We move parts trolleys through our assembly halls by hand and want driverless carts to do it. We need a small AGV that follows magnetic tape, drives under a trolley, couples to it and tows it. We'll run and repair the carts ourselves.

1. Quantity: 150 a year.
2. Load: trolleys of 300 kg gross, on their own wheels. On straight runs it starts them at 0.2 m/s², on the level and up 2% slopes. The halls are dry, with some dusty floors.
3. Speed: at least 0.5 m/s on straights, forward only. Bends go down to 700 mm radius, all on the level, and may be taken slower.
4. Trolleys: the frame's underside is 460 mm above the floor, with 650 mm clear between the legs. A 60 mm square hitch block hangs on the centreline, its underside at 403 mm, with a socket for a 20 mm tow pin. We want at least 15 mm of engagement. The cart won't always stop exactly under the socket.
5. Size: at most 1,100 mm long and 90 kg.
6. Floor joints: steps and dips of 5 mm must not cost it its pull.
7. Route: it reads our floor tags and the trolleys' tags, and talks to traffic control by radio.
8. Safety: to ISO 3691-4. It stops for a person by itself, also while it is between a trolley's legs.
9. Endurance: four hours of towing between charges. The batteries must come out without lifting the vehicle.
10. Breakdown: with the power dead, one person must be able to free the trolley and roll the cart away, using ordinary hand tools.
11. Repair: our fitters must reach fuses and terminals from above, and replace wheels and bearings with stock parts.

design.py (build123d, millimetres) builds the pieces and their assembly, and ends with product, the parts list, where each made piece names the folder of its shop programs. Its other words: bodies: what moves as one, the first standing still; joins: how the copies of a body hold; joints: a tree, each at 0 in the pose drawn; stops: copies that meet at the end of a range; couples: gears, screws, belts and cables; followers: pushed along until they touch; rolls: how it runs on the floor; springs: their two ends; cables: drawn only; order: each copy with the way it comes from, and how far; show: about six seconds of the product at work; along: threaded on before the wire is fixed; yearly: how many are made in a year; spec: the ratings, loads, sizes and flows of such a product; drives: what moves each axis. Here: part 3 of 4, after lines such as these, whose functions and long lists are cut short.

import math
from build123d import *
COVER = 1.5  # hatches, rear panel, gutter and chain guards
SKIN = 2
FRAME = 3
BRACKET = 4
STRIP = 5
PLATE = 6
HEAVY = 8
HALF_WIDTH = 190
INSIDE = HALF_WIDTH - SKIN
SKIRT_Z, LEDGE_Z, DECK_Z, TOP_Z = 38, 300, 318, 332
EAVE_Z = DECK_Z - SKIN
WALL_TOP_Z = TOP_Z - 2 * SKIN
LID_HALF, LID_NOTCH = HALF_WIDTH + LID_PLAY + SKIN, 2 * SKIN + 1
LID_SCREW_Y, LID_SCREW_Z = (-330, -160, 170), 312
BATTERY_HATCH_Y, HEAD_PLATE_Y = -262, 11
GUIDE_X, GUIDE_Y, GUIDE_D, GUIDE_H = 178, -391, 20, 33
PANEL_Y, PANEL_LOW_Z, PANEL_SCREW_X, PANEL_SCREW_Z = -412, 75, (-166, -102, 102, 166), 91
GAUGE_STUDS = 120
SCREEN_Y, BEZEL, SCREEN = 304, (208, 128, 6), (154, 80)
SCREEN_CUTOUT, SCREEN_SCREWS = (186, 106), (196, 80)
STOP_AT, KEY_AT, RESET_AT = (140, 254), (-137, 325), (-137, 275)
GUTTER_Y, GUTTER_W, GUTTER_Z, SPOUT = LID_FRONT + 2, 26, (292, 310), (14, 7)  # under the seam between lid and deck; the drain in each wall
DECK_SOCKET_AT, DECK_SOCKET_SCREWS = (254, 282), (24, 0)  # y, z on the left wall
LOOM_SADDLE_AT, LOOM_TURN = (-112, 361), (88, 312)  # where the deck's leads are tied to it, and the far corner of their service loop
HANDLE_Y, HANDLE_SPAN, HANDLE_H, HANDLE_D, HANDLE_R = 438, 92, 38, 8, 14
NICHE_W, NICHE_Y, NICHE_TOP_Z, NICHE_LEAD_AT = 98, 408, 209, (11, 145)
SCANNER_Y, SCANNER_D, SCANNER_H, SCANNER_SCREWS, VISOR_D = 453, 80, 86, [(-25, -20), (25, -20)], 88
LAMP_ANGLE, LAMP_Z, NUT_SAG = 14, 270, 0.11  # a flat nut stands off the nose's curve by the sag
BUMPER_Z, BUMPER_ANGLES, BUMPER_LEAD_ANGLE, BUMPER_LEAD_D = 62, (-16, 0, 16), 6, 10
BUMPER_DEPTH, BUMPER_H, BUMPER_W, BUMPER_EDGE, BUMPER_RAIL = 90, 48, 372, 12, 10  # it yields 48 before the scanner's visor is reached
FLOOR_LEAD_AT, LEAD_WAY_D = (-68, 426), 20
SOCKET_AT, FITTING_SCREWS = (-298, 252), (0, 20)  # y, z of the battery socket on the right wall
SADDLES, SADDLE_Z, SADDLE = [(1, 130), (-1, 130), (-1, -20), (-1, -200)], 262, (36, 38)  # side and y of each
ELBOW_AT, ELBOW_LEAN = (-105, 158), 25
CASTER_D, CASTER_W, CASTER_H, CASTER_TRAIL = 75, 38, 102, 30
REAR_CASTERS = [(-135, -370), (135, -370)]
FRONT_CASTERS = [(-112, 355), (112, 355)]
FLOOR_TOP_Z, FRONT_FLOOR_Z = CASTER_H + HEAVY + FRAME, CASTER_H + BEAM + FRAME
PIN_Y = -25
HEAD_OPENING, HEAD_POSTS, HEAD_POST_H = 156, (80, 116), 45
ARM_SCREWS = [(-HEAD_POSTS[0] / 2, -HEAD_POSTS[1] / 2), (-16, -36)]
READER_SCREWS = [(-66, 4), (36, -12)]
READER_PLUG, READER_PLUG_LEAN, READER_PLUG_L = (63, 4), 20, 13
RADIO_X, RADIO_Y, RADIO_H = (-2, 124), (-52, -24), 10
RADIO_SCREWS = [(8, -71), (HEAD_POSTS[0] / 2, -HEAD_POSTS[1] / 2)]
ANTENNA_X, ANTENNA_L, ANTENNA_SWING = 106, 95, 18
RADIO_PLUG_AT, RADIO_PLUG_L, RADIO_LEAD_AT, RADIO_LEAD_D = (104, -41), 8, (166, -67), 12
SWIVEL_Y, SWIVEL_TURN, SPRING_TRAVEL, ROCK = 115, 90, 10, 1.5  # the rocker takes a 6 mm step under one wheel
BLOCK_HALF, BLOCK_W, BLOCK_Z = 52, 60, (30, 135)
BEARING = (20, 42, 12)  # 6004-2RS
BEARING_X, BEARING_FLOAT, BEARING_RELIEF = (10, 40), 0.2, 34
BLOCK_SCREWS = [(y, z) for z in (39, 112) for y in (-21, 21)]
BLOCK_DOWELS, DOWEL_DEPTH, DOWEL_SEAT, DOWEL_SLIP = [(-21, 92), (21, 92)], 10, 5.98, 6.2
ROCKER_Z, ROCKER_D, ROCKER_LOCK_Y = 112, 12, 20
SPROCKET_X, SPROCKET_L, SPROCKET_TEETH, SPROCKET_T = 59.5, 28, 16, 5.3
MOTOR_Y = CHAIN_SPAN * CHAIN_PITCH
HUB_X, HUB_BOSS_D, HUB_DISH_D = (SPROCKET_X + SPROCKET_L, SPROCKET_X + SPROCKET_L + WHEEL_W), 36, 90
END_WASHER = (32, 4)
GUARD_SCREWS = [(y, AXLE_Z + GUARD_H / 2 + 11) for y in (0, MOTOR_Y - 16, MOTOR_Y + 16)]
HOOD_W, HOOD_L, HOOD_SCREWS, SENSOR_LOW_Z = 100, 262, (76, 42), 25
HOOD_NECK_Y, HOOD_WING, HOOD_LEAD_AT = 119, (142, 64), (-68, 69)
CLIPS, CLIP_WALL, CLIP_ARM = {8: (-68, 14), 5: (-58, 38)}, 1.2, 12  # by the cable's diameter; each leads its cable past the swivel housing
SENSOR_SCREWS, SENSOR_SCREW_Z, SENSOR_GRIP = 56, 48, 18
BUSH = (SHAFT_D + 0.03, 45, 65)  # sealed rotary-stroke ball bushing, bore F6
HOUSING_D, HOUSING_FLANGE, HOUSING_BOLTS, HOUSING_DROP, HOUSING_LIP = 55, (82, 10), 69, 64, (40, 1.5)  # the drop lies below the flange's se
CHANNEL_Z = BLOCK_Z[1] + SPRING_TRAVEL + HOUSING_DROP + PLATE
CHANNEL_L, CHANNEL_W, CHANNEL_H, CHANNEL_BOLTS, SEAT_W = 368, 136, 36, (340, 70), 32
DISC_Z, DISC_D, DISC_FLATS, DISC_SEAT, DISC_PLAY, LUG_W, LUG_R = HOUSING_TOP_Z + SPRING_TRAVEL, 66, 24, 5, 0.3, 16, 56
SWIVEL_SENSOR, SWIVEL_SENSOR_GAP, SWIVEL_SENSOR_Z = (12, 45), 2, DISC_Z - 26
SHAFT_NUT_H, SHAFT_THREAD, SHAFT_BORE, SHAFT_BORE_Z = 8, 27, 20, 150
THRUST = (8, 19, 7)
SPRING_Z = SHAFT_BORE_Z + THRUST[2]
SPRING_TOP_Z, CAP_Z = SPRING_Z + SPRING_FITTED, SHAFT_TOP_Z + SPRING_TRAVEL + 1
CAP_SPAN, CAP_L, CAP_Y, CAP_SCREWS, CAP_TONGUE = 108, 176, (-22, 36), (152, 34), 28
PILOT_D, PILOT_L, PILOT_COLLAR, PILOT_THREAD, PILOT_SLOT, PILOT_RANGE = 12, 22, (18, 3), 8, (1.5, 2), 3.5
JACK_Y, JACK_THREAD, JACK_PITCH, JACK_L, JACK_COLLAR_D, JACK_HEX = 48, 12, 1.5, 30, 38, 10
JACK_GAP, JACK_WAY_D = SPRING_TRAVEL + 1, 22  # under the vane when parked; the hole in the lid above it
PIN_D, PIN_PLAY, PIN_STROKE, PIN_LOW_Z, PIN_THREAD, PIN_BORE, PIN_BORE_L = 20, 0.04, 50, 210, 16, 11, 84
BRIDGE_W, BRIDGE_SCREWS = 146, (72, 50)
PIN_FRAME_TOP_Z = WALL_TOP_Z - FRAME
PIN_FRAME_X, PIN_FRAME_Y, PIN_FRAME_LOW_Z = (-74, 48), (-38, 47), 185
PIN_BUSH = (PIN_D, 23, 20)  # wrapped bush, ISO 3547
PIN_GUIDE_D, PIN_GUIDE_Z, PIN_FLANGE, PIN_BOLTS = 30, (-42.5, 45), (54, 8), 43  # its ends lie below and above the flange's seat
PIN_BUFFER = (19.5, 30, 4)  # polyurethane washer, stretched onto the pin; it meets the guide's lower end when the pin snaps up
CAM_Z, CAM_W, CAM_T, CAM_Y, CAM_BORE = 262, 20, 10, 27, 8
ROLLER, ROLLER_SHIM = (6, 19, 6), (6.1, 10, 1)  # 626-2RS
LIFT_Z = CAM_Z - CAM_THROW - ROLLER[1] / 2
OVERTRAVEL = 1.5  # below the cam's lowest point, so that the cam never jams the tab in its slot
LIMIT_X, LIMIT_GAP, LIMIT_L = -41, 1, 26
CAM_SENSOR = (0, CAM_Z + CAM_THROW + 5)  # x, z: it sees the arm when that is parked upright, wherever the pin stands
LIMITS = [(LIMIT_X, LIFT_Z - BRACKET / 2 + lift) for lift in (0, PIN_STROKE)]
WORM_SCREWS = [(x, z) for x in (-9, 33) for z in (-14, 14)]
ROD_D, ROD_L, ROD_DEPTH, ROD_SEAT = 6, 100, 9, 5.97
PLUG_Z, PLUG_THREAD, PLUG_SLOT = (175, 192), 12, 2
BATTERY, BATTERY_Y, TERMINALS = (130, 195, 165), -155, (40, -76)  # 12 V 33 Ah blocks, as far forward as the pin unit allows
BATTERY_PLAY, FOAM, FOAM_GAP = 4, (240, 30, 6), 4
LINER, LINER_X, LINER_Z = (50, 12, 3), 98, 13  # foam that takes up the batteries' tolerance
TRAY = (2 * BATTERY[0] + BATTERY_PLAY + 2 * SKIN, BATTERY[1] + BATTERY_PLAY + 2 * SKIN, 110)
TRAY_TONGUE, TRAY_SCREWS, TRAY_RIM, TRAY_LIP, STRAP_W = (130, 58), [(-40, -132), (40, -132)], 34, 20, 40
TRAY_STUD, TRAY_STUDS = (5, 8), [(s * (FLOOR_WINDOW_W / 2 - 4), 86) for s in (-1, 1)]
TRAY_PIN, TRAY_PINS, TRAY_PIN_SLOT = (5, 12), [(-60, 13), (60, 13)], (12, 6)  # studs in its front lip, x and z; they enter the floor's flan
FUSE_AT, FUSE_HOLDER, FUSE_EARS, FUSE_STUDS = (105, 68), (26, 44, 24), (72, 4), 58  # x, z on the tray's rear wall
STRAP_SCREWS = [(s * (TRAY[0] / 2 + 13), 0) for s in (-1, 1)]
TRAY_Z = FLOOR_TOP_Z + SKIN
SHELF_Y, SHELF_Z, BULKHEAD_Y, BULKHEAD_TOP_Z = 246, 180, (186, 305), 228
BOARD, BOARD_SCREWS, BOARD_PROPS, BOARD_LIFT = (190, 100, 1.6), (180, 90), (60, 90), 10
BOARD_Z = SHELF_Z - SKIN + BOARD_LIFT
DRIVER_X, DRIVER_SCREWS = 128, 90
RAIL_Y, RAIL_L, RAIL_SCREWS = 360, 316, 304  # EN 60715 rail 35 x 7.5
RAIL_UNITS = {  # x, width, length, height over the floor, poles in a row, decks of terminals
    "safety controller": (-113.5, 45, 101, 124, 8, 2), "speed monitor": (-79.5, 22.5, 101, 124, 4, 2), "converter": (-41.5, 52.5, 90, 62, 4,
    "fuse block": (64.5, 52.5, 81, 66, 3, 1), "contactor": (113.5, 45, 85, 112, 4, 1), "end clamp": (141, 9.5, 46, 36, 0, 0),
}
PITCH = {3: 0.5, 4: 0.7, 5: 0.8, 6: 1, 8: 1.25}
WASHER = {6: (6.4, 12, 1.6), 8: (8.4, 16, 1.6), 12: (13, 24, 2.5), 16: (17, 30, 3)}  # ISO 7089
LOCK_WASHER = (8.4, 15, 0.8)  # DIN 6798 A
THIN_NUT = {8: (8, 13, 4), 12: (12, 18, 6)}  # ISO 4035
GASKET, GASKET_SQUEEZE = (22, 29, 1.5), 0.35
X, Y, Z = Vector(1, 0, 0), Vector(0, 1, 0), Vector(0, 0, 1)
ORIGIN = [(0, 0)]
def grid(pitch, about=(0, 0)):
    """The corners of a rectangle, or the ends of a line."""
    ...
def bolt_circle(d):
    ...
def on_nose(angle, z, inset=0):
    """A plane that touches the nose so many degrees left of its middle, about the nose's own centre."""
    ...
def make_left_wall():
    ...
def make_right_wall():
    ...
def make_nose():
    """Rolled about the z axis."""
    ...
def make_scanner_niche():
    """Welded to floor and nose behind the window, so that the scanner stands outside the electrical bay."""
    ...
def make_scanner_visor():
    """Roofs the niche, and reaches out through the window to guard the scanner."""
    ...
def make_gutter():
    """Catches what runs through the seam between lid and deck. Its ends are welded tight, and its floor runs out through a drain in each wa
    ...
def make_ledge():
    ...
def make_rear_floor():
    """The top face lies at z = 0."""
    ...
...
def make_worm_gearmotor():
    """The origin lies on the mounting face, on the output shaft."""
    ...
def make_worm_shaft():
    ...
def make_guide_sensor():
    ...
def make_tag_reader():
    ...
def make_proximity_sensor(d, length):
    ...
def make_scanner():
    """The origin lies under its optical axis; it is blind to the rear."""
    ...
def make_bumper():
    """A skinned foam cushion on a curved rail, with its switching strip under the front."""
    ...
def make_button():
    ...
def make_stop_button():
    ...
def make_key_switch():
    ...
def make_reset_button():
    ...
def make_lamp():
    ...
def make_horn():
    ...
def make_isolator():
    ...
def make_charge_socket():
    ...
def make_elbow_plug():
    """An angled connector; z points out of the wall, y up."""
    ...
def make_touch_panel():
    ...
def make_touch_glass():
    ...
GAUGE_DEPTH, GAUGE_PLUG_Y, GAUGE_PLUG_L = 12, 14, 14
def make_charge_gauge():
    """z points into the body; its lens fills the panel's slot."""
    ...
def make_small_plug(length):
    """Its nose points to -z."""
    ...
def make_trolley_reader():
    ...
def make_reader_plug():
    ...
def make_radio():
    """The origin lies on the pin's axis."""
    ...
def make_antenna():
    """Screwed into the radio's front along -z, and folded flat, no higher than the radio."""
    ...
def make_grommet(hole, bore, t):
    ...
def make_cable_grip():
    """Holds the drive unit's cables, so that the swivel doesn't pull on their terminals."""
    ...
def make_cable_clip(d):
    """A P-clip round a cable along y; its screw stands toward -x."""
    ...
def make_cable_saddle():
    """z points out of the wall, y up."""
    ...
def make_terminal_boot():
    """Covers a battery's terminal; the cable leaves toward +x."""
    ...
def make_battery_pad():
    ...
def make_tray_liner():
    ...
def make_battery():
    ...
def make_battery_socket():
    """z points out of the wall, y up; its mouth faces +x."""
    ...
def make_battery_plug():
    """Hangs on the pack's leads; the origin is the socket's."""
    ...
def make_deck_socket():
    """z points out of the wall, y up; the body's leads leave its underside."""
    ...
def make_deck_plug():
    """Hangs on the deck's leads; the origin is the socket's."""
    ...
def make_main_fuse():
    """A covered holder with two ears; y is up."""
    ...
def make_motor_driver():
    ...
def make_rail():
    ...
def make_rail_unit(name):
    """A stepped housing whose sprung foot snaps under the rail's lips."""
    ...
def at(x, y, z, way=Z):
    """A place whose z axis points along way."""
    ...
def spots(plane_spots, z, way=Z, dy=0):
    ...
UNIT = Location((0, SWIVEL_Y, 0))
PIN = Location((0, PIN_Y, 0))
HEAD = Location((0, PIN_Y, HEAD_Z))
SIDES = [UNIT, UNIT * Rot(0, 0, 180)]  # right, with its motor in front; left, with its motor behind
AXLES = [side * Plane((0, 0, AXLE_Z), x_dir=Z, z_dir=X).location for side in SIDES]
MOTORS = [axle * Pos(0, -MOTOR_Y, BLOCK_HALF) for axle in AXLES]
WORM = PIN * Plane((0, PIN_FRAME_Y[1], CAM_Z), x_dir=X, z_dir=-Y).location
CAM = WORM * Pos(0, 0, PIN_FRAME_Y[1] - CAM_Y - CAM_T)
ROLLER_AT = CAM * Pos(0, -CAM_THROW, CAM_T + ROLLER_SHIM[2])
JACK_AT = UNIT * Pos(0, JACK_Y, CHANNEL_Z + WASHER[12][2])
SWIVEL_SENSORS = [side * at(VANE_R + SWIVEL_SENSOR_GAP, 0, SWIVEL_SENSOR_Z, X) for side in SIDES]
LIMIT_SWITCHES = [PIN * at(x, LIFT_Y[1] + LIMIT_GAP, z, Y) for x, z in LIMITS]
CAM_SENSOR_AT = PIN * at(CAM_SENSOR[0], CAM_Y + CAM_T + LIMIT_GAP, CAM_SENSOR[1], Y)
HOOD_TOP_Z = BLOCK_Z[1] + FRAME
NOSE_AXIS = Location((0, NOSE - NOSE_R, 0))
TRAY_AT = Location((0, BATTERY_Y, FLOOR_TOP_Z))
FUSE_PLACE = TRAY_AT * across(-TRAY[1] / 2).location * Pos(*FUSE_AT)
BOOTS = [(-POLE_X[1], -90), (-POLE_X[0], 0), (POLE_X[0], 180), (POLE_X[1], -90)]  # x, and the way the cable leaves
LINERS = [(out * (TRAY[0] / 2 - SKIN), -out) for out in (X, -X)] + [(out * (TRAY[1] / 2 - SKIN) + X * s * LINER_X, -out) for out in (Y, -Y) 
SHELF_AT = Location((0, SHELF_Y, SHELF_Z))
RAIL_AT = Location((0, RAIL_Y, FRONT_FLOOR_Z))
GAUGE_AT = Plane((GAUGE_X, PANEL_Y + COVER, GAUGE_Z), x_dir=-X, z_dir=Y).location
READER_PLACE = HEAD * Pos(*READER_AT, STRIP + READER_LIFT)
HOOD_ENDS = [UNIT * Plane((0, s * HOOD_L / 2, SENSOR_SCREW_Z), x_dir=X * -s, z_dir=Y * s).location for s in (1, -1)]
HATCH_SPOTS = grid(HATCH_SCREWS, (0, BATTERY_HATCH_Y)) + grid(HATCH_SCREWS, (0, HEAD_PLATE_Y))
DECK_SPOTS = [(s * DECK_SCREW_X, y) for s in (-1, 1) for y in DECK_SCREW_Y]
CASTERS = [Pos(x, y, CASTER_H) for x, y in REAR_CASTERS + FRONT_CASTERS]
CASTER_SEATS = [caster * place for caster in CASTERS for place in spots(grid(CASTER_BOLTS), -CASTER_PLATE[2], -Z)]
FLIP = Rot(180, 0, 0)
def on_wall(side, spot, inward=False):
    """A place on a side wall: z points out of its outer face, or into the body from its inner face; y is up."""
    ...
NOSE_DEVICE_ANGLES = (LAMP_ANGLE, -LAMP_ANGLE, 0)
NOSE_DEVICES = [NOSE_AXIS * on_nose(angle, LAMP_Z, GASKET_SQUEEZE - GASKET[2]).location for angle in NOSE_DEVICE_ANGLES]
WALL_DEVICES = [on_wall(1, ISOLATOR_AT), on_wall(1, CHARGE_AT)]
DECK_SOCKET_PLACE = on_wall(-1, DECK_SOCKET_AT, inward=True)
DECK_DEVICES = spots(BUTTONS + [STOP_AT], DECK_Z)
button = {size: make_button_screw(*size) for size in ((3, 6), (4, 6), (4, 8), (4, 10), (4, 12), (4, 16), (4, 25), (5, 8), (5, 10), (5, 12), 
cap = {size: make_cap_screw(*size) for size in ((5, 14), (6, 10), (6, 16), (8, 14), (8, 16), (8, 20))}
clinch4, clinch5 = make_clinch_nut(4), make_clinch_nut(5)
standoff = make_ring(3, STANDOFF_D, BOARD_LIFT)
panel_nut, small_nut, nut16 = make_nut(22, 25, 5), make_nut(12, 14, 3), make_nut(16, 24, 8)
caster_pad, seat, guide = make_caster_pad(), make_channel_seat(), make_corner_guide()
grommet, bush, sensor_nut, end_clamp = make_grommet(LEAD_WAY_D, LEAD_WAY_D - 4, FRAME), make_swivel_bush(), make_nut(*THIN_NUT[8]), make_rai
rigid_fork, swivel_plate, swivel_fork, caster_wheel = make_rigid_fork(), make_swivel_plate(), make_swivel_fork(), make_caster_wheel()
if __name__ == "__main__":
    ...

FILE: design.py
    inner_ring, outer_ring = make_ring(BEARING[0], 27, BEARING[2]), make_ring(27.6, BEARING[1], BEARING[2])
    axle, spacer, key, hub, tyre, end_washer = make_axle(), make_axle_spacer(), make_key(), make_wheel_hub(), make_tyre(), make_end_washer()
    motor_plate, gearmotor, gearmotor_shaft, chain, guard = make_motor_plate(), make_gearmotor(), make_gearmotor_shaft(), make_chain(), make_chain_guard()
    small_washer, washer, lock_washer, gasket = make_ring(*WASHER[6]), make_ring(*WASHER[8]), make_ring(*LOCK_WASHER), make_ring(*GASKET)
    bolt, saddle, boot, cable_grip = make_hexagon_bolt(6, 16, 10, 4), make_cable_saddle(), make_terminal_boot(), make_cable_grip()
    axle_sprocket, motor_sprocket, dowel = make_axle_sprocket(), make_motor_sprocket(), make_pin(6, DOWEL_DEPTH + PLATE)
    battery, driver, post, push_button, lamp, limit = make_battery(), make_motor_driver(), make_head_post(), make_button(), make_lamp(), make_proximity_sensor(8, LIMIT_L)
    assembly = Compound(children=[
        Location((-HALF_WIDTH, 0, 0)) * make_left_wall(),  # Left wall-1
        Location((HALF_WIDTH, 0, 0)) * make_right_wall(),  # Right wall-1
        NOSE_AXIS * make_nose(),  # Nose-1
        Location((0, 0, LEDGE_Z)) * make_ledge(),  # Ledge-1
        Location((0, 0, FLOOR_TOP_Z)) * make_rear_floor(),  # Rear floor-1
        Location((0, 0, FRONT_FLOOR_Z)) * make_front_floor(),  # Front floor-1
        *[place * caster_pad for place in CASTERS[:2]],  # Caster pad
        Location((0, 0, CASTER_H)) * make_caster_beam(),  # Caster beam-1
        *[side * Pos(INSIDE, 0, CHANNEL_Z) * seat for side in SIDES],  # Channel seat
        Location((0, PIN_Y, WALL_TOP_Z)) * make_bridge(),  # Bridge-1
        SHELF_AT * make_bulkhead(),  # Bulkhead-1
        Location((0, GUTTER_Y, GUTTER_Z[0])) * make_gutter(),  # Gutter-1
        Location((0, NICHE_Y, 0)) * make_scanner_niche(),  # Scanner niche-1
        Location((0, 0, NICHE_TOP_Z)) * make_scanner_visor(),  # Scanner visor-1
        at(NICHE_LEAD_AT[0], NICHE_Y, NICHE_LEAD_AT[1], -Y) * make_grommet(LEAD_WAY_D, 11, SKIN),  # Niche grommet-1
        *[at(s * INSIDE, y, LID_SCREW_Z, X * -s) * clinch4 for s in (-1, 1) for y in LID_SCREW_Y],  # Wall nut
        *[place * clinch5 for place in spots(DECK_SPOTS, EAVE_Z - SKIN, -Z)],  # Deck nut
        *[at(x, PANEL_Y + COVER + FRAME, PANEL_SCREW_Z, Y) * clinch5 for x in PANEL_SCREW_X],  # Panel nut
        *[place * clinch5 for place in spots(TRAY_SCREWS, FLOOR_TOP_Z - FRAME, -Z, BATTERY_Y)],  # Tray nut
        *[SHELF_AT * place * clinch4 for place in spots(DRIVER_HOLES, -SKIN, -Z)],  # Driver nut
        *[SHELF_AT * place * standoff for place in spots(BOARD_HOLES, -SKIN)],  # Board standoff
        *[place * clinch4 for place in spots(grid(HEAD_POSTS), WALL_TOP_Z - FRAME, -Z, PIN_Y)],  # Bridge nut
        *[on_wall(side, (y, SADDLE_Z), inward=True) * saddle for side, y in SADDLES],  # Cable saddle
        *[Pos(*spot, z) * grommet for spot, z in ((FLOOR_LEAD_AT, FRONT_FLOOR_Z), (RADIO_LEAD_AT, WALL_TOP_Z))],  # Frame grommet
        *[Pos(s * GUIDE_X, GUIDE_Y, LEDGE_Z) * guide for s in (-1, 1)],  # Corner guide
        *[at(s * GUIDE_X, GUIDE_Y, LEDGE_Z - SKIN, -Z) * button[5, 16] for s in (-1, 1)],  # Corner guide screw

        *[place * rigid_fork for place in CASTERS[:2]],  # Rigid fork
        *[at(x, y, CASTER_D / 2, X) * caster_wheel for x, y in REAR_CASTERS],  # Rear wheel
        *[place * swivel_plate for place in CASTERS[2:]],  # Swivel plate
        *[Pos(x, y, CASTER_H) * swivel_fork for x, y in FRONT_CASTERS],  # Swivel fork
        *[at(x, y - CASTER_TRAIL, CASTER_D / 2, X) * caster_wheel for x, y in FRONT_CASTERS],  # Front wheel
        *[place * washer for place in CASTER_SEATS],  # Caster washer
        *[place * Pos(0, 0, WASHER[8][2]) * cap[8, 14] for place in CASTER_SEATS],  # Caster bolt

        UNIT * make_axle_block(),  # Axle block-1
        *[side * at(BLOCK_HALF - DOWEL_DEPTH, y, z, X) * dowel for side in SIDES for y, z in BLOCK_DOWELS],  # Dowel
        *[side * Pos(BLOCK_HALF, 0, 0) * motor_plate for side in SIDES],  # Motor plate
        *[side * at(BLOCK_HALF + PLATE, y, z, X) * cap[6, 16] for side in SIDES for y, z in BLOCK_SCREWS],  # Motor plate screw
        *[place * axle for place in AXLES],  # Axle
        *[place * Pos(0, 0, x) * inner_ring for place in AXLES for x in BEARING_X],  # Inner ring
        *[place * Pos(0, 0, x) * outer_ring for place in AXLES for x in BEARING_X],  # Outer ring
        *[place * Pos(0, 0, BLOCK_HALF) * spacer for place in AXLES],  # Axle spacer
        *[place * key for place in AXLES],  # Key
        *[place * Pos(0, 0, SPROCKET_X) * axle_sprocket for place in AXLES],  # Axle sprocket
        *[side * guard for side in SIDES],  # Chain guard
        *[side * at(BLOCK_HALF + PLATE + COVER, y, z, X) * button[4, 6] for side in SIDES for y, z in GUARD_SCREWS],  # Guard screw
        *[place * hub for place in AXLES],  # Wheel hub
        *[place * tyre for place in AXLES],  # Tyre
        *[place * Pos(0, 0, HUB_X[1]) * end_washer for place in AXLES],  # End washer
        *[place * Pos(0, 0, HUB_X[1] + END_WASHER[1]) * lock_washer for place in AXLES],  # Lock washer
        *[place * Pos(0, 0, HUB_X[1] + END_WASHER[1] + LOCK_WASHER[2]) * cap[8, 20] for place in AXLES],  # End screw
        *[place * gearmotor for place in MOTORS],  # Gearmotor
        *[place * gearmotor_shaft for place in MOTORS],  # Gearmotor shaft
        *[place * Pos(x, y, PLATE) * small_washer for place in MOTORS for x, y in GEARHEAD_HOLES],  # Gearmotor washer
        *[place * Pos(x, y, PLATE + WASHER[6][2]) * bolt for place in MOTORS for x, y in GEARHEAD_HOLES],  # Gearmotor screw
        *[place * Pos(0, 0, SPROCKET_X - BLOCK_HALF) * motor_sprocket for place in MOTORS],  # Motor sprocket
        *[place * at(9.5 + 8, 0, SPROCKET_X - BLOCK_HALF + 8, X) * make_set_screw(6, 8) for place in MOTORS],  # Sprocket screw
        *[place * Pos(0, -MOTOR_Y, SPROCKET_X + SPROCKET_L - SPROCKET_T / 2) * chain for place in AXLES],  # Chain
        UNIT * Pos(0, 0, BLOCK_Z[1]) * make_hood(),  # Hood-1
        *[place * button[5, 12] for place in spots(grid(HOOD_SCREWS), HOOD_TOP_Z, dy=SWIVEL_Y)],  # Hood screw
        *[side * Pos(*HOOD_LEAD_AT, HOOD_TOP_Z) * grommet for side in SIDES],  # Hood grommet
        *[side * Pos(*CLIPS[8], HOOD_TOP_Z) * make_cable_clip(8) for side in SIDES],  # Motor cable clip
        *[side * Pos(*CLIPS[5], HOOD_TOP_Z) * Rot(0, 0, 180) * make_cable_clip(5) for side in SIDES],  # Sensor cable clip
        *[place * clinch4 for place in spots(CLIP_SCREWS, BLOCK_Z[1], -Z, SWIVEL_Y)],  # Clip nut
        *[place * button[4, 8] for place in spots(CLIP_SCREWS, HOOD_TOP_Z + 2 * CLIP_WALL, dy=SWIVEL_Y)],  # Clip screw
        HOOD_ENDS[0] * make_guide_sensor(),  # Guide sensor-1
        HOOD_ENDS[1] * make_tag_reader(),  # Tag reader-1
        *[end * Pos(x, y, -FRAME) * FLIP * clinch4 for end in HOOD_ENDS for x, y in grid((SENSOR_SCREWS, 0))],  # Sensor nut
        *[end * Pos(x, y, SENSOR_GRIP) * button[4, 25] for end in HOOD_ENDS for x, y in grid((SENSOR_SCREWS, 0))],  # Sensor screw
        UNIT * at(0, 1 - BLOCK_W / 2, ROCKER_Z, Y) * make_rocker_pin(),  # Rocker pin-1
        UNIT * Pos(0, ROCKER_LOCK_Y, ROCKER_Z + ROCKER_PROFILE[2][0] + 16) * make_set_screw(6, 16),  # Rocker screw-1
        UNIT * make_swivel_shaft(),  # Swivel shaft-1
        UNIT * Pos(0, 0, DISC_Z) * make_stop_disc(),  # Stop disc-1
        UNIT * make_swivel_vane(),  # Swivel vane-1
        UNIT * Pos(0, 0, DISC_Z + HEAVY) * make_nut(SHAFT_THREAD, 41, SHAFT_NUT_H),  # Shaft nut-1
        UNIT * Pos(0, 0, SHAFT_BORE_Z) * make_ring(*THRUST),  # Thrust bearing-1
        UNIT * Pos(0, 0, SPRING_Z) * make_suspension_spring(),  # Suspension spring-1
        UNIT * Pos(0, 0, CHANNEL_Z) * make_channel(),  # Channel-1
        UNIT * Pos(0, 0, CHANNEL_Z - PLATE) * make_swivel_housing(),  # Swivel housing-1
        *[UNIT * Pos(0, 0, CHANNEL_Z - PLATE + BUSH_Z + k * BUSH[2]) * bush for k in range(2)],  # Swivel bush
        *[place * cap[6, 16] for place in spots(bolt_circle(HOUSING_BOLTS), CHANNEL_Z - PLATE - HOUSING_FLANGE[1], -Z, SWIVEL_Y)],  # Housing screw
        JACK_AT * Pos(0, 0, -WASHER[12][2]) * make_ring(*WASHER[12]),  # Jack washer-1
        JACK_AT * make_jack_screw(),  # Jack screw-1
        *[side * Pos(CABLE_WAY_X, 0, CHANNEL_Z) * cable_grip for side in SIDES],  # Channel grommet
        UNIT * Pos(0, 0, CHANNEL_Z) * make_spring_cap(),  # Spring cap-1
        *[place * cap[6, 10] for place in spots(CAP_HOLES, CHANNEL_Z + BRACKET, dy=SWIVEL_Y)],  # Cap screw
        UNIT * Pos(0, 0, SPRING_TOP_Z) * make_spring_pilot(),  # Spring pilot-1
        UNIT * Pos(0, 0, CAP_Z + BRACKET) * make_nut(*THIN_NUT[PILOT_THREAD]),  # Pilot nut-1
        *[place * make_proximity_sensor(*SWIVEL_SENSOR) for place in SWIVEL_SENSORS],  # Swivel sensor
        *[side * at(CAP_SPAN / 2, 0, SWIVEL_SENSOR_Z, X) * make_nut(*THIN_NUT[SWIVEL_SENSOR[0]]) for side in SIDES],  # Swivel sensor nut
        *[place * washer for place in spots(grid(CHANNEL_BOLTS), CHANNEL_Z - PLATE, -Z, SWIVEL_Y)],  # Channel washer
        *[place * cap[8, 16] for place in spots(grid(CHANNEL_BOLTS), CHANNEL_Z - PLATE - WASHER[8][2], -Z, SWIVEL_Y)],  # Channel bolt

        PIN * make_pin_frame(),  # Pin frame-1
        *[place * button[6, 10] for place in spots(grid(BRIDGE_SCREWS), WALL_TOP_Z, dy=PIN_Y)],  # Bridge screw
        PIN * Pos(0, 0, PIN_FRAME_TOP_Z) * make_pin_guide(),  # Pin guide-1

        *[PIN * Pos(0, 0, PIN_FRAME_TOP_Z + z) * make_ring(*PIN_BUSH) for z in (PIN_GUIDE_Z[0] + 0.5, PIN_GUIDE_Z[1] - 0.5 - PIN_BUSH[2])],  # Pin bush
        *[place * cap[5, 14] for place in spots(bolt_circle(PIN_BOLTS), PIN_FRAME_TOP_Z + PIN_FLANGE[1], dy=PIN_Y)],  # Pin guide screw
        PIN * make_tow_pin(),  # Tow pin-1
        PIN * Pos(0, 0, LIFT_Z) * make_lift_plate(),  # Lift plate-1
        PIN * Pos(0, 0, LIFT_Z) * make_ring(*WASHER[16]),  # Pin washer-1
        PIN * Pos(0, 0, PIN_SHOULDER_Z) * make_ring(*PIN_BUFFER),  # Pin buffer-1
        PIN * at(0, 0, LIFT_Z - BRACKET, -Z) * nut16,  # Pin nut-1
        PIN * make_spring_plug(),  # Spring plug-1
        PIN * Pos(0, 0, PLUG_Z[1] - ROD_DEPTH) * make_pin(ROD_D, ROD_L),  # Guide rod-1
        PIN * at(0, 0, PIN_FRAME_LOW_Z, -Z) * make_nut(*THIN_NUT[PLUG_THREAD]),  # Plug nut-1
        PIN * Pos(0, 0, PLUG_Z[1]) * make_pin_spring(),  # Pin spring-1
        WORM * make_worm_gearmotor(),  # Worm gearmotor-1
        WORM * make_worm_shaft(),  # Worm shaft-1
        *[WORM * Pos(x, y, PLATE) * button[4, 12] for x, y in WORM_SCREWS],  # Worm screw
        CAM * make_cam(),  # Cam-1
        CAM * at(0, 3 + 6, CAM_T / 2, Y) * make_set_screw(5, 6),  # Cam screw-1
        ROLLER_AT * Pos(0, 0, -ROLLER_SHIM[2]) * make_ring(*ROLLER_SHIM),  # Roller shim-1
        ROLLER_AT * make_ring(ROLLER[0], 10.2, ROLLER[2]),  # Roller inner ring-1
        ROLLER_AT * make_ring(10.8, *ROLLER[1:]),  # Roller outer ring-1
        ROLLER_AT * Pos(0, 0, ROLLER[2]) * button[6, 16],  # Roller screw-1
        CAM_SENSOR_AT * limit,  # Cam sensor-1
        PIN * at(CAM_SENSOR[0], PIN_FRAME_Y[1], CAM_SENSOR[1], Y) * sensor_nut,  # Cam sensor nut-1
        *[place * limit for place in LIMIT_SWITCHES],  # Limit switch
        *[PIN * at(x, PIN_FRAME_Y[1], z, Y) * sensor_nut for x, z in LIMITS],  # Limit switch nut

        TRAY_AT * make_battery_tray(),  # Battery tray-1
        *[TRAY_AT * place * clinch5 for place in spots(STRAP_SCREWS, TRAY[2] - SKIN, -Z)],  # Strap nut
        *[TRAY_AT * place * make_stud(*TRAY_STUD) for place in spots(TRAY_STUDS, SKIN, -Z)],  # Tray stud
        *[TRAY_AT * at(x, TRAY[1] / 2 - SKIN, z, Y) * make_stud(*TRAY_PIN) for x, z in TRAY_PINS],  # Tray pin
        *[FUSE_PLACE * Pos(x, y, -SKIN) * make_stud(4, 10) for x, y in grid((0, FUSE_STUDS))],  # Fuse stud
        FUSE_PLACE * make_main_fuse(),  # Main fuse-1
        *[FUSE_PLACE * Pos(x, y, FUSE_EARS[1]) * make_nut(4, 7, 3.2) for x, y in grid((0, FUSE_STUDS))],  # Fuse nut
        *[TRAY_AT * Plane(spot + Z * LINER_Z, x_dir=Z.cross(way), z_dir=way).location * make_tray_liner() for spot, way in LINERS],  # Tray liner
        *[TRAY_AT * Pos(s * BATTERY[0] / 2, 0, SKIN) * battery for s in (-1, 1)],  # Battery
        *[TRAY_AT * Pos(x, TERMINALS[1], SKIN + BATTERY[2]) * Rot(0, 0, turn) * boot for x, turn in BOOTS],  # Terminal boot
        TRAY_AT * Pos(0, 0, SKIN + BATTERY[2] + FOAM_GAP) * make_battery_strap(),  # Battery strap-1
        TRAY_AT * Pos(0, 0, SKIN + BATTERY[2] + FOAM_GAP) * make_battery_pad(),  # Battery pad-1
        *[TRAY_AT * place * button[5, 8] for place in spots(STRAP_SCREWS, TRAY[2] + SKIN)],  # Strap screw
        *[place * make_wing_screw(5, 10) for place in spots(TRAY_SCREWS, TRAY_Z, dy=BATTERY_Y)],  # Tray screw
        on_wall(1, SOCKET_AT, inward=True) * make_battery_socket(),  # Battery socket-1
        on_wall(1, SOCKET_AT, inward=True) * make_battery_plug(),  # Battery plug-1
        *[on_wall(1, spot) * button[4, 8] for spot in grid(FITTING_SCREWS, SOCKET_AT)],  # Fitting screw
        WALL_DEVICES[0] * make_isolator(),  # Main switch-1
        WALL_DEVICES[1] * make_charge_socket(),  # Charge socket-1
        *[place * Pos(0, 0, -SKIN) * FLIP * panel_nut for place in WALL_DEVICES],  # Wall device nut
        on_wall(-1, ELBOW_AT) * make_elbow_plug(),  # Elbow plug-1
        on_wall(-1, ELBOW_AT, inward=True) * nut16,  # Elbow nut-1
        DECK_SOCKET_PLACE * make_deck_socket(),  # Deck socket-1
        DECK_SOCKET_PLACE * make_deck_plug(),  # Deck plug-1
        *[on_wall(-1, spot) * button[4, 8] for spot in grid(DECK_SOCKET_SCREWS, DECK_SOCKET_AT)],  # Deck socket screw

        Location((0, SHELF_Y, BOARD_Z)) * make_controller_board(),  # Controller board-1
        *[place * button[3, 6] for place in spots(BOARD_HOLES, BOARD_Z + BOARD[2], dy=SHELF_Y)],  # Board screw
        *[SHELF_AT * Pos(s * DRIVER_X, 0, 0) * driver for s in (1, -1)],  # Motor driver
        *[SHELF_AT * place * button[4, 8] for place in spots(DRIVER_HOLES, 3)],  # Driver screw
        RAIL_AT * make_rail(),  # Rail-1
        *[RAIL_AT * place * button[5, 12] for place in spots(grid((RAIL_SCREWS, 0)), 1)],  # Rail screw
        RAIL_AT * Pos(RAIL_UNITS["converter"][0], 0, 0) * make_rail_unit("converter"),  # Converter-1
        RAIL_AT * Pos(RAIL_UNITS["safety controller"][0], 0, 0) * make_rail_unit("safety controller"),  # Safety controller-1
        RAIL_AT * Pos(RAIL_UNITS["speed monitor"][0], 0, 0) * make_rail_unit("speed monitor"),  # Speed monitor-1
        RAIL_AT * Pos(RAIL_UNITS["terminals"][0], 0, 0) * make_rail_unit("terminals"),  # Terminal block-1
        RAIL_AT * Pos(RAIL_UNITS["fuse block"][0], 0, 0) * make_rail_unit("fuse block"),  # Fuse block-1
        RAIL_AT * Pos(RAIL_UNITS["contactor"][0], 0, 0) * make_rail_unit("contactor"),  # Contactor-1
        *[RAIL_AT * Pos(s * RAIL_UNITS["end clamp"][0], 0, 0) * end_clamp for s in (-1, 1)],  # End clamp

        Location((0, SCANNER_Y, FRONT_FLOOR_Z)) * make_scanner(),  # Scanner-1
        *[place * button[4, 10] for place in spots(SCANNER_SCREWS, FRONT_FLOOR_Z - FRAME, -Z, SCANNER_Y)],  # Scanner screw
        NOSE_AXIS * make_bumper(),  # Bumper-1
        *[NOSE_AXIS * on_nose(angle, BUMPER_Z, SKIN).location * FLIP * button[5, 10] for angle in BUMPER_ANGLES],  # Bumper screw
        *[place * Pos(0, 0, -GASKET[2]) * gasket for place in NOSE_DEVICES],  # Gasket
        *[place * lamp for place in NOSE_DEVICES[:2]],  # Lamp
        NOSE_DEVICES[2] * make_horn(),  # Horn-1
        *[NOSE_AXIS * on_nose(angle, LAMP_Z, SKIN + NUT_SAG).location * FLIP * panel_nut for angle in NOSE_DEVICE_ANGLES],  # Nose device nut

        Location((0, 0, EAVE_Z)) * make_deck(),  # Deck-1
        *[place * button[5, 8] for place in spots(DECK_SPOTS, DECK_Z)],  # Deck screw
        Location((0, SCREEN_Y, DECK_Z)) * make_touch_panel(),  # Touch panel-1
        Location((0, SCREEN_Y, DECK_Z)) * make_touch_glass(),  # Touch glass-1
        *[place * button[3, 6] for place in spots(grid(SCREEN_SCREWS), EAVE_Z, -Z, SCREEN_Y)],  # Touch panel screw
        *[place * push_button for place in DECK_DEVICES[:4]],  # Button
        DECK_DEVICES[4] * make_stop_button(),  # Stop button-1
        *[place * Pos(0, 0, -SKIN) * FLIP * panel_nut for place in DECK_DEVICES],  # Button nut
        Location((*KEY_AT, DECK_Z)) * make_key_switch(),  # Key switch-1
        Location((*RESET_AT, DECK_Z)) * make_reset_button(),  # Reset button-1
        *[place * small_nut for place in spots([KEY_AT, RESET_AT], EAVE_Z, -Z)],  # Switch nut
        Plane((*LOOM_SADDLE_AT, EAVE_Z), x_dir=Y, z_dir=-Z).location * saddle,  # Cable saddle-5
        Location((0, HANDLE_Y, DECK_Z)) * make_handle(),  # Handle-1
        Location((0, 0, EAVE_Z - STRIP)) * make_doubler(),  # Doubler-1
        *[place * button[4, 16] for place in spots(grid((HANDLE_SPAN, 0)), EAVE_Z - STRIP, -Z, HANDLE_Y)],  # Handle screw

        Location((0, PANEL_Y, 0)) * make_rear_panel(),  # Rear panel-1
        *[at(x, PANEL_Y, PANEL_SCREW_Z, -Y) * button[5, 8] for x in PANEL_SCREW_X],  # Panel screw
        GAUGE_AT * make_charge_gauge(),  # Charge gauge-1
        *[GAUGE_AT * Pos(x, y, -COVER) * make_stud(3, 10) for x, y in grid((0, GAUGE_STUDS))],  # Gauge stud
        *[GAUGE_AT * Pos(x, y, 3) * make_nut(3, 5.5, 2.4) for x, y in grid((0, GAUGE_STUDS))],  # Gauge nut
        GAUGE_AT * Pos(0, GAUGE_PLUG_Y, GAUGE_DEPTH) * make_small_plug(GAUGE_PLUG_L),  # Gauge plug-1
        Location((0, 0, TOP_Z)) * make_lid(),  # Lid-1
        *[at(s * LID_HALF, y, LID_SCREW_Z, X * s) * button[4, 8] for s in (-1, 1) for y in LID_SCREW_Y],  # Lid screw
        *[place * clinch4 for place in spots(HATCH_SPOTS, TOP_Z - SKIN, -Z)],  # Hatch nut
        Location((*RADIO_LEAD_AT, TOP_Z)) * make_grommet(RADIO_LEAD_D, 3.2, SKIN),  # Lid grommet-1
        UNIT * Pos(0, JACK_Y, TOP_Z) * make_grommet(JACK_WAY_D, 0, SKIN),  # Lid plug-1
        Location((0, BATTERY_HATCH_Y, TOP_Z)) * make_battery_hatch(),  # Battery hatch-1
        Location((0, HEAD_PLATE_Y, TOP_Z)) * make_head_plate(),  # Head plate-1
        *[place * button[4, 8] for place in spots(HATCH_SPOTS, TOP_Z + COVER)],  # Hatch screw

        *[place * post for place in spots(grid(HEAD_POSTS), WALL_TOP_Z, dy=PIN_Y)],  # Head post
        HEAD * make_drum(),  # Drum-1
        *[HEAD * place * clinch4 for place in spots(DRUM_NUTS, -SKIN, -Z)],  # Drum nut
        *[HEAD * place * button[4, 10] for place in spots(grid((HEAD_POSTS[0], 0)), 0, dy=HEAD_POSTS[1] / 2)],  # Drum screw
        HEAD * make_reader_arm(),  # Reader arm-1
        *[HEAD * place * standoff for place in spots(READER_STANDOFFS, 0)],  # Reader standoff
        READER_PLACE * make_trolley_reader(),  # Trolley reader-1
        READER_PLACE * Pos(*READER_PLUG) * make_reader_plug(),  # Reader plug-1
        *[READER_PLACE * place * button[3, 6] for place in spots(READER_SCREWS, 1.6)],  # Reader screw
        HEAD * make_radio(),  # Radio-1
        HEAD * Plane((ANTENNA_X, RADIO_Y[1], RADIO_H / 2), x_dir=X, z_dir=Y).location * make_antenna(),  # Antenna-1
        HEAD * at(*RADIO_PLUG_AT, 0, -Z) * make_small_plug(RADIO_PLUG_L),  # Radio plug-1
        *[HEAD * place * button[4, 12] for place in spots(ARM_SCREWS, STRIP) + spots(RADIO_SCREWS, FRAME)],  # Head screw
    ])


# The product

WHITE, BLACK, ZINC = "#f1f1ef paint", "#1b1b1d plastic", "zinc steel"
S235, DC01, C45, FREE_CUTTING, AL5052 = "mild steel S235", "steel DC01", "steel C45", "free-cutting steel 11SMnPb30", "aluminium 5052-H32"
MADE = {
    "Left wall": (DC01, WHITE), "Right wall": (DC01, WHITE), "Nose": (DC01, WHITE), "Ledge": (DC01, WHITE), "Rear floor": (S235, WHITE), "Front floor": (S235, WHITE),
    "Caster pad": (S235, WHITE), "Caster beam": (S235, WHITE), "Channel seat": (S235, WHITE), "Bridge": (S235, WHITE), "Bulkhead": (DC01, WHITE),
    "Gutter": (DC01, WHITE), "Scanner niche": (DC01, WHITE), "Scanner visor": (S235, WHITE),
    "Lid": (AL5052, WHITE), "Battery hatch": (AL5052, WHITE), "Head plate": (AL5052, WHITE), "Rear panel": (DC01, WHITE), "Deck": (DC01, WHITE), "Doubler": (S235, ZINC),
    "Handle": ("stainless steel 304", "stainless steel"), "Corner guide": ("acetal (POM)", BLACK), "Drum": (AL5052, WHITE), "Reader arm": (S235, "#17181a paint"),
    "Axle block": ("aluminium 6061-T6", "aluminium"), "Motor plate": (S235, ZINC), "Chain guard": (DC01, ZINC), "Axle": (C45, "blackened steel"), "Axle spacer": (FREE_CUTTING, ZINC), "End washer": (FREE_CUTTING, ZINC),
    "Hood": (AL5052, "aluminium"), "Swivel housing": ("aluminium 6061-T6", "aluminium"), "Jack screw": (FREE_CUTTING, "blackened steel"),
    "Swivel shaft": (C45, "steel"), "Rocker pin": ("alloy steel 42CrMo4", "blackened steel"), "Channel": (S235, ZINC), "Stop disc": (S235, ZINC), "Swivel vane": (S235, ZINC),
    "Spring cap": (S235, ZINC), "Spring pilot": (FREE_CUTTING, "blackened steel"), "Suspension spring": ("spring steel", "blackened steel"),
    "Pin frame": (S235, ZINC), "Pin guide": ("aluminium 6061-T6", "aluminium"), "Tow pin": (C45, "steel"), "Lift plate": (S235, ZINC), "Cam": (S235, ZINC), "Spring plug": (FREE_CUTTING, "blackened steel"), "Pin spring": ("spring steel", "blackened steel"),
    "Battery tray": (DC01, ZINC), "Battery strap": (DC01, ZINC), "Controller board": ("FR4", "green"),
}
STANDARD = {
    "CLINCH M4": ["Wall nut", "Driver nut", "Hatch nut", "Drum nut", "Bridge nut", "Clip nut", "Sensor nut"], "CLINCH M5": ["Deck nut", "Strap nut", "Panel nut", "Tray nut"],
    "STANDOFF M3x10": ["Board standoff", "Reader standoff"], "STUD M3x10": ["Gauge stud"], "STUD M4x10": ["Fuse stud"], "STUD M5x8": ["Tray stud"], "STUD M5x12": ["Tray pin"],
    "ISO2338 6x16": ["Dowel"], "ISO2338 6x100": ["Guide rod"], "BEARING 6004": ["Inner ring", "Outer ring"], "BEARING 626": ["Roller inner ring", "Roller outer ring"],
    "ISO7380 M3x6": ["Board screw", "Touch panel screw", "Reader screw"], "ISO7380 M4x6": ["Guard screw"], "ISO7380 M4x8": ["Fitting screw", "Deck socket screw", "Driver screw", "Lid screw", "Hatch screw", "Clip screw"],
    "ISO7380 M4x10": ["Scanner screw", "Drum screw"], "ISO7380 M4x12": ["Head screw", "Worm screw"], "ISO7380 M4x16": ["Handle screw"], "ISO7380 M4x25": ["Sensor screw"],
    "ISO7380 M5x8": ["Strap screw", "Deck screw", "Panel screw"], "ISO7380 M5x10": ["Bumper screw"], "ISO7380 M5x12": ["Hood screw", "Rail screw"],
    "ISO7380 M5x16": ["Corner guide screw"], "ISO7380 M6x10": ["Bridge screw"], "ISO7380 M6x16": ["Roller screw"], "ISO4017 M6x16": ["Gearmotor screw"],
    "ISO4762 M5x14": ["Pin guide screw"], "ISO4762 M6x10": ["Cap screw"], "ISO4762 M6x16": ["Motor plate screw", "Housing screw"],
    "ISO4762 M8x14": ["Caster bolt"], "ISO4762 M8x16": ["Channel bolt"], "ISO4762 M8x20": ["End screw"],
    "ISO4026 M5x6": ["Cam screw"], "ISO4026 M6x8": ["Sprocket screw"], "ISO4026 M6x16": ["Rocker screw"],
    "ISO7089 M6": ["Gearmotor washer"], "ISO7089 M8": ["Caster washer", "Channel washer"], "ISO7089 M12": ["Jack washer"], "ISO7089 M16": ["Pin washer"],
    "ISO4032 M3": ["Gauge nut"], "ISO4032 M4": ["Fuse nut"], "ISO4035 M8x1": ["Limit switch nut", "Cam sensor nut", "Pilot nut"],
    "ISO4035 M12x1": ["Swivel sensor nut"], "ISO4035 M12x1.25": ["Plug nut"], "ISO4035 M16x1.5": ["Pin nut", "Elbow nut"],
}


def threads(d, places, z0, z1, male=False, pitch=None):
    return [{"male": male, "d": d, "pitch": pitch or PITCH[d], "from": [x, y, z0], "to": [x, y, z1]} for x, y in places]


def unit(name, finish, grams, material="steel", thread=None, **more):
    return {"bought": name, "finish": finish, "material": material, "grams": grams, **({"threads": thread} if thread else {}), **more}


def copies(name, first, last=None):
    """Copies 1 to first, or first to last."""
    return [f"{name}-{k}" for k in (range(first, last + 1) if last else range(1, first + 1))]


def put(what, way=None, travel=30, **more):
    step = {"put": [what] if isinstance(what, str) else what, **more}
    return {**step, "from": list(way), "travel": travel} if way is not None else step


def group(name, *steps):
    return {"group": name, "steps": list(steps)}


RIGID_CASTER, SWIVEL_CASTER = "rigid caster 75 x 38 polyurethane, 100 kg", "swivel caster 75 x 38 polyurethane, 100 kg"
GEARMOTOR = "brushless gear motor 24 V 100 W 3000 rpm, 30:1 gearhead, Hall sensors, power-off brake"
WORM_MOTOR = "self-locking worm gear motor 24 V 15 W, 20 rpm, 3 N m"
TOUCH_PANEL = "7 inch touch panel 24 V 6 W"
DRIVE_WHEEL = "drive wheel 125 x 40, cast polyurethane 90 Shore A on aluminium, bore 20 H7 with keyway, 150 kg"
NECK, SMALL_NECK = threads(22, ORIGIN, 0, -12, True, 1), threads(12, ORIGIN, 0, -12, True, 0.75)
PANEL_NUT = unit("panel nut M22x1", BLACK, 3, "PA6", threads(22, ORIGIN, 0, 5, pitch=1))
PROXIMITY = unit("inductive proximity sensor M8x1, 24 V, 2 mm", "nickel", 15, "brass", threads(8, ORIGIN, 0, LIMIT_L, True, 1))
GROMMET = unit("cable grommet 20 x 16", "black rubber", 1, "rubber")
UNITS = {
    "Rigid fork": unit(RIGID_CASTER, "#26272a paint", 330), "Rear wheel": unit(RIGID_CASTER, "#2a2a2c plastic", 220, "TPU"),
    "Swivel plate": unit(SWIVEL_CASTER, "#26272a paint", 260), "Swivel fork": unit(SWIVEL_CASTER, "#26272a paint", 280), "Front wheel": unit(SWIVEL_CASTER, "#2a2a2c plastic", 220, "TPU"),
    "Gearmotor": unit(GEARMOTOR, "#303236 paint", 2900, "aluminium", threads(6, GEARHEAD_HOLES, 0, -14)), "Gearmotor shaft": unit(GEARMOTOR, "steel", 100),
    "Axle sprocket": unit("sprocket 06B-1, 16 teeth, 28 long, bore 20 with keyway", "blackened steel", 180),
    "Motor sprocket": unit("sprocket 06B-1, 16 teeth, 28 long, bore 15 with keyway", "blackened steel", 210, thread=[{"male": False, "d": 6, "pitch": 1, "from": [18.5, 0, 8], "to": [9.8, 0, 8]}]),
    "Chain": unit("roller chain 06B-1, 32 links", "blackened steel", 125), "Key": unit("parallel key DIN 6885 A 6x6x63", "steel", 17),
    "Wheel hub": unit(DRIVE_WHEEL, "aluminium", 700, "aluminium"), "Tyre": unit(DRIVE_WHEEL, "#b5541c rubber", 170, "TPU"),
    "Lock washer": unit("serrated lock washer DIN 6798 A 8", ZINC, 1), "Gasket": unit("flat gasket 22 x 29 x 1.5", "black rubber", 0.5, "rubber"),
    "Swivel bush": unit("rotary-stroke ball bushing ST30UUB, 30 x 45 x 65, sealed, stroke 27", "steel", 370), "Thrust bearing": unit("thrust ball bearing F8-19M", "steel", 8),
    "Shaft nut": unit("thin nut M27x1.5", ZINC, 55, thread=threads(SHAFT_THREAD, ORIGIN, 0, SHAFT_NUT_H, pitch=1.5)),
    "Channel grommet": unit("split cable grommet 40, gripping an 8 and a 5 mm cable", "black rubber", 13, "rubber"), "Frame grommet": GROMMET, "Hood grommet": GROMMET,
    "Niche grommet": unit("split cable grommet 20, for two 5 mm cables", "black rubber", 2, "rubber"), "Lid grommet": unit("split cable grommet 12 x 3", "#c8c8c6 rubber", 1, "rubber"), "Lid plug": unit("blind grommet 22", "#f1f1ef rubber", 2, "rubber"),
    "Motor cable clip": unit("nylon P-clip 8", BLACK, 1, "PA6"), "Sensor cable clip": unit("nylon P-clip 5", BLACK, 1, "PA6"),
    "Guide sensor": unit("magnetic tape sensor 24 V 1 W, 16 points", BLACK, 200, "aluminium"),
    "Tag reader": unit("RFID floor tag reader 24 V 1 W", "#2c4f9e plastic", 150, "ABS"),
    "Pin bush": unit("wrapped plain bush 20 x 23 x 20, PTFE-lined, ISO 3547", "steel", 15), "Pin buffer": unit("polyurethane washer 19.5 x 30 x 4, 90 Shore A", "#b5541c rubber", 2, "TPU"),
    "Worm gearmotor": unit(WORM_MOTOR, "aluminium", 350, "zinc", threads(4, WORM_SCREWS, 0, -9)), "Worm shaft": unit(WORM_MOTOR, "steel", 18),
    "Limit switch": PROXIMITY, "Cam sensor": PROXIMITY, "Roller shim": unit("shim washer 6 x 10 x 1", "steel", 0.4),
    "Swivel sensor": unit("inductive safety sensor M12x1, 24 V, 4 mm, two monitored outputs, PL d", "nickel", 25, "brass", threads(SWIVEL_SENSOR[0], ORIGIN, 0, SWIVEL_SENSOR[1], True, 1)),
    "Battery": unit("sealed lead-acid battery 12 V 33 Ah", "#232426 plastic", 10200, "ABS"),
    "Terminal boot": unit("battery terminal boot 18", "black rubber", 2, "rubber"), "Battery pad": unit("self-adhesive foam strip 30 x 6", "black rubber", 5, "foam"),
    "Tray liner": unit("self-adhesive foam strip 12 x 3", "black rubber", 0.2, "foam"), "Cable saddle": unit("self-adhesive cable saddle 32 x 34", "#e9e6dc plastic", 4, "PA6"),
    "Battery socket": unit("two-pole battery connector 50 A, keyed, fixed half", "#b3261e plastic", 40, "PC", threads(4, grid(FITTING_SCREWS), 0, 9)),
    "Battery plug": unit("two-pole battery connector 50 A, keyed, free half", "#b3261e plastic", 40, "PC"),
    "Deck socket": unit("18-pole connector 9 A, keyed and latching, fixed half", BLACK, 18, "PA6", threads(4, grid(DECK_SOCKET_SCREWS), 0, 9)),
    "Deck plug": unit("18-pole connector 9 A, keyed and latching, free half", BLACK, 12, "PA6"),
    "Main fuse": unit("bolt-down fuse 30 A 32 V in covered holder", BLACK, 50, "PA6"), "Tray screw": unit("wing screw DIN 316 M5x10", ZINC, 6, thread=threads(5, ORIGIN, 0, -10, True)),
    "Main switch": unit("battery isolator switch 50 A 48 V", BLACK, 60, "PA6", NECK), "Charge socket": unit("panel socket 30 A, two shrouded female poles and a pilot contact", "nickel", 35, "zinc", NECK),
    "Elbow plug": unit("angled four-pole panel connector M16, mated pair", BLACK, 20, "PA6", threads(16, ORIGIN, 0, -12, True, 1.5)),
    "Motor driver": unit("brushless motor driver 24 V, 8 A, 16 A peak, with torque limit input, Hall and alarm outputs, and separate enable and brake supply", "#202225 paint", 220, "aluminium"),
    "Rail": unit("mounting rail EN 60715 35 x 7.5", ZINC, 100), "End clamp": unit("end clamp for rail 35", "#8d9196 plastic", 10, "PA6"),
    "Converter": unit("isolated DC-DC converter 24 V to 24 V 60 W", "#8d9196 plastic", 215, "PC"),
    "Safety controller": unit("compact safety controller 24 V 5 W, PL e, 20 inputs with safety edge evaluation, four 2 A and eight signal outputs, plug-in terminals", "#e5b80b plastic", 235, "PA6"),
    "Speed monitor": unit("safe speed module 24 V 2 W for the safety controller, two axes of two pulse channels each", "#e5b80b plastic", 130, "PA6"),
    "Fuse block": unit("fuse block 10 x 38 with one 25 A and two 3 A fuses", "#55585c plastic", 150, "PA6"),
    "Contactor": unit("three-pole contactor 40 A with mirror contact, coil 24 V 6 W", "#d5d6d2 plastic", 580, "PA6"),
    "Terminal block": unit("distribution terminal block 57 A", "#2c4f9e plastic", 80, "PA6"),
    "Scanner": unit("safety laser scanner 24 V 6 W, type 3, PL d, 3 m, four sets of a protective and two warning fields", "#e5b80b plastic", 600, "PC", threads(4, SCANNER_SCREWS, 0, 9)),
    "Bumper": unit("four-wire foam safety bumper 48 x 90 on its rail, switches within 10 mm and yields 55", "black rubber", 450, "rubber",
                   [{"male": False, "d": 5, "pitch": PITCH[5], "from": list(on_nose(a, BUMPER_Z).origin), "to": list(on_nose(a, BUMPER_Z, -BUMPER_RAIL).origin)} for a in BUMPER_ANGLES]),
    "Lamp": unit("LED signal lamp 22 mm, 24 V 0.5 W", "#e8940f plastic", 18, "PC", NECK), "Horn": unit("panel buzzer 22 mm, 24 V 0.5 W", BLACK, 20, "PC", NECK),
    "Touch panel": unit(TOUCH_PANEL, "#2b2733 plastic", 480, "ABS", threads(3, grid(SCREEN_SCREWS), 0, 5)), "Touch glass": unit(TOUCH_PANEL, "#f6f2fb plastic", 70, "glass"),
    "Button": unit("push button 22 mm, 24 V 3 A", BLACK, 25, "PA6", NECK), "Stop button": unit("emergency stop button 22 mm, two break contacts 24 V 3 A", "#9c1f1a plastic", 40, "PA6", NECK),
    "Key switch": unit("key switch 12 mm, 24 V 3 A", BLACK, 15, "PA6", SMALL_NECK), "Reset button": unit("push button 12 mm, 24 V 2 A", BLACK, 8, "PA6", SMALL_NECK),
    "Button nut": PANEL_NUT, "Wall device nut": PANEL_NUT, "Nose device nut": PANEL_NUT, "Switch nut": unit("panel nut M12x0.75", "nickel", 1.4, "brass", threads(12, ORIGIN, 0, 3, pitch=0.75)),
    "Charge gauge": unit("LED bar battery gauge 24 V 0.3 W", "#1d1e20 plastic", 25, "PC"),
    "Gauge plug": unit("keyed two-pole push-in plug 8", BLACK, 2, "PA6"), "Radio plug": unit("keyed four-pole push-in plug 8", BLACK, 2, "PA6"),
    "Head post": unit("hexagon spacer M4 x 45, male and female", "nickel", 14, "brass", threads(4, ORIGIN, 0, -6, True) + threads(4, ORIGIN, HEAD_POST_H, HEAD_POST_H - 12)),
    "Trolley reader": unit("RFID reader module 24 V 1 W", "#143d2b plastic", 45, "FR4"), "Reader plug": unit("keyed four-pole cable plug", BLACK, 4, "PA6"),
    "Radio": unit("radio modem 24 V 1 W", "#2b4a9b plastic", 60, "ABS",
                  [{"male": False, "d": 6, "pitch": 0.75, "from": [ANTENNA_X, RADIO_Y[1], RADIO_H / 2], "to": [ANTENNA_X, RADIO_Y[1] - 6, RADIO_H / 2]}]),
    "Antenna": unit("folding stub antenna", "#b9bcc0 plastic", 8, "ABS", threads(6, ORIGIN, 0, -5, True, 0.75)),
}
pieces = {name: {"folder": name.lower().replace(" ", "_"), "material": material, "finish": finish} for name, (material, finish) in MADE.items()}
pieces |= {name: {"bought": size} for size, names in STANDARD.items() for name in names} | UNITS
for name in ("Hatch screw", "Lid screw", "Drum screw"):
    pieces[name]["finish"] = ZINC
pieces["Spring plug"]["threads"] = threads(PLUG_THREAD, ORIGIN, PLUG_Z[0], PLUG_Z[1], True, 1.25)
pieces["Pin frame"]["threads"] = threads(PLUG_THREAD, ORIGIN, PIN_FRAME_LOW_Z, PIN_FRAME_LOW_Z + PLATE, pitch=1.25)
pieces["Spring pilot"]["threads"] = threads(PILOT_THREAD, ORIGIN, PILOT_THREAD_END, PILOT_TOP, True, 1)
pieces["Spring cap"]["threads"] = threads(PILOT_THREAD, ORIGIN, CAP_Z - CHANNEL_Z, CAP_Z - CHANNEL_Z + BRACKET, pitch=1)
pieces["Jack screw"]["threads"] = threads(JACK_THREAD, ORIGIN, -JACK_L, JACK_THREAD_END, True, JACK_PITCH)
pieces["Channel"]["threads"] = threads(JACK_THREAD, [(0, JACK_Y)], 0, -PLATE, pitch=JACK_PITCH)

HANDS = (("right", 1, X), ("left", 2, -X))  # name, which copy is on that side, outward
CASTER_HANDS = (("left", 1), ("right", 2))
WALLS = ["Left wall-1", "Right wall-1"]

bodies = {
    "frame": WALLS,
    "swivel shaft": ["Swivel shaft-1", "Stop disc-1", "Swivel vane-1", "Shaft nut-1", "Thrust bearing-1"],  # the thrust bearing's upper race stands still with the spring
    "drive unit": ["Axle block-1", "Rocker pin-1", "Rocker screw-1", "Hood-1", "Guide sensor-1", "Tag reader-1", *copies("Dowel", 4), *copies("Motor plate", 2), *copies("Motor plate screw", 8),
                   *copies("Outer ring", 4), *copies("Gearmotor", 2), *copies("Gearmotor washer", 8), *copies("Gearmotor screw", 8), *copies("Chain", 2), *copies("Chain guard", 2), *copies("Guard screw", 6),
                   *copies("Hood screw", 4), *copies("Sensor screw", 4), *copies("Sensor nut", 4), *copies("Hood grommet", 2),
                   *copies("Motor cable clip", 2), *copies("Sensor cable clip", 2), *copies("Clip nut", 4), *copies("Clip screw", 4)],
    "jack": ["Jack screw-1"],
    "cam": ["Cam-1", "Cam screw-1", "Worm shaft-1", "Roller shim-1", "Roller inner ring-1", "Roller screw-1"],
    "roller": ["Roller outer ring-1"],
    "tow pin": ["Tow pin-1", "Lift plate-1", "Pin washer-1", "Pin buffer-1", "Pin nut-1"],
}
JACK_TURN = 360 * (JACK_GAP + SPRING_TRAVEL) / JACK_PITCH

joints = [
    {"name": "swivel", "type": "turn-slide", "on": "frame", "moves": "swivel shaft", "at": [0, SWIVEL_Y, CHANNEL_Z], "axis": list(Z),
     "range": {"turn": [-SWIVEL_TURN, SWIVEL_TURN], "slide": [-SPRING_TRAVEL, SPRING_TRAVEL]}},  # the unit drops only over a dip in the floor
    {"name": "rocker", "type": "hinge", "on": "swivel shaft", "moves": "drive unit", "at": [0, SWIVEL_Y, ROCKER_Z], "axis": list(Y), "range": [-ROCK, ROCK]},
    {"name": "jack", "type": "screw", "on": "frame", "moves": "jack", "at": list((UNIT * Pos(0, JACK_Y, CHANNEL_Z - PLATE / 2)).position), "axis": list(Z), "pitch": JACK_PITCH,
     "range": [0, JACK_TURN], "after": {"swivel.slide": SPRING_TRAVEL}},
    {"name": "cam", "type": "hinge", "on": "frame", "moves": "cam", "at": list(CAM.position), "axis": list(-Y), "range": [0, 180]},
    {"name": "roller", "type": "hinge", "on": "cam", "moves": "roller", "at": list((ROLLER_AT * Pos(0, 0, ROLLER[2] / 2)).position), "axis": list(-Y)},
    {"name": "tow pin", "type": "slide", "on": "frame", "moves": "tow pin", "at": [0, PIN_Y, PIN_FRAME_TOP_Z], "axis": list(Z), "range": [-OVERTRAVEL, PIN_STROKE]},
]
couples, drives, wheels = [], [], []
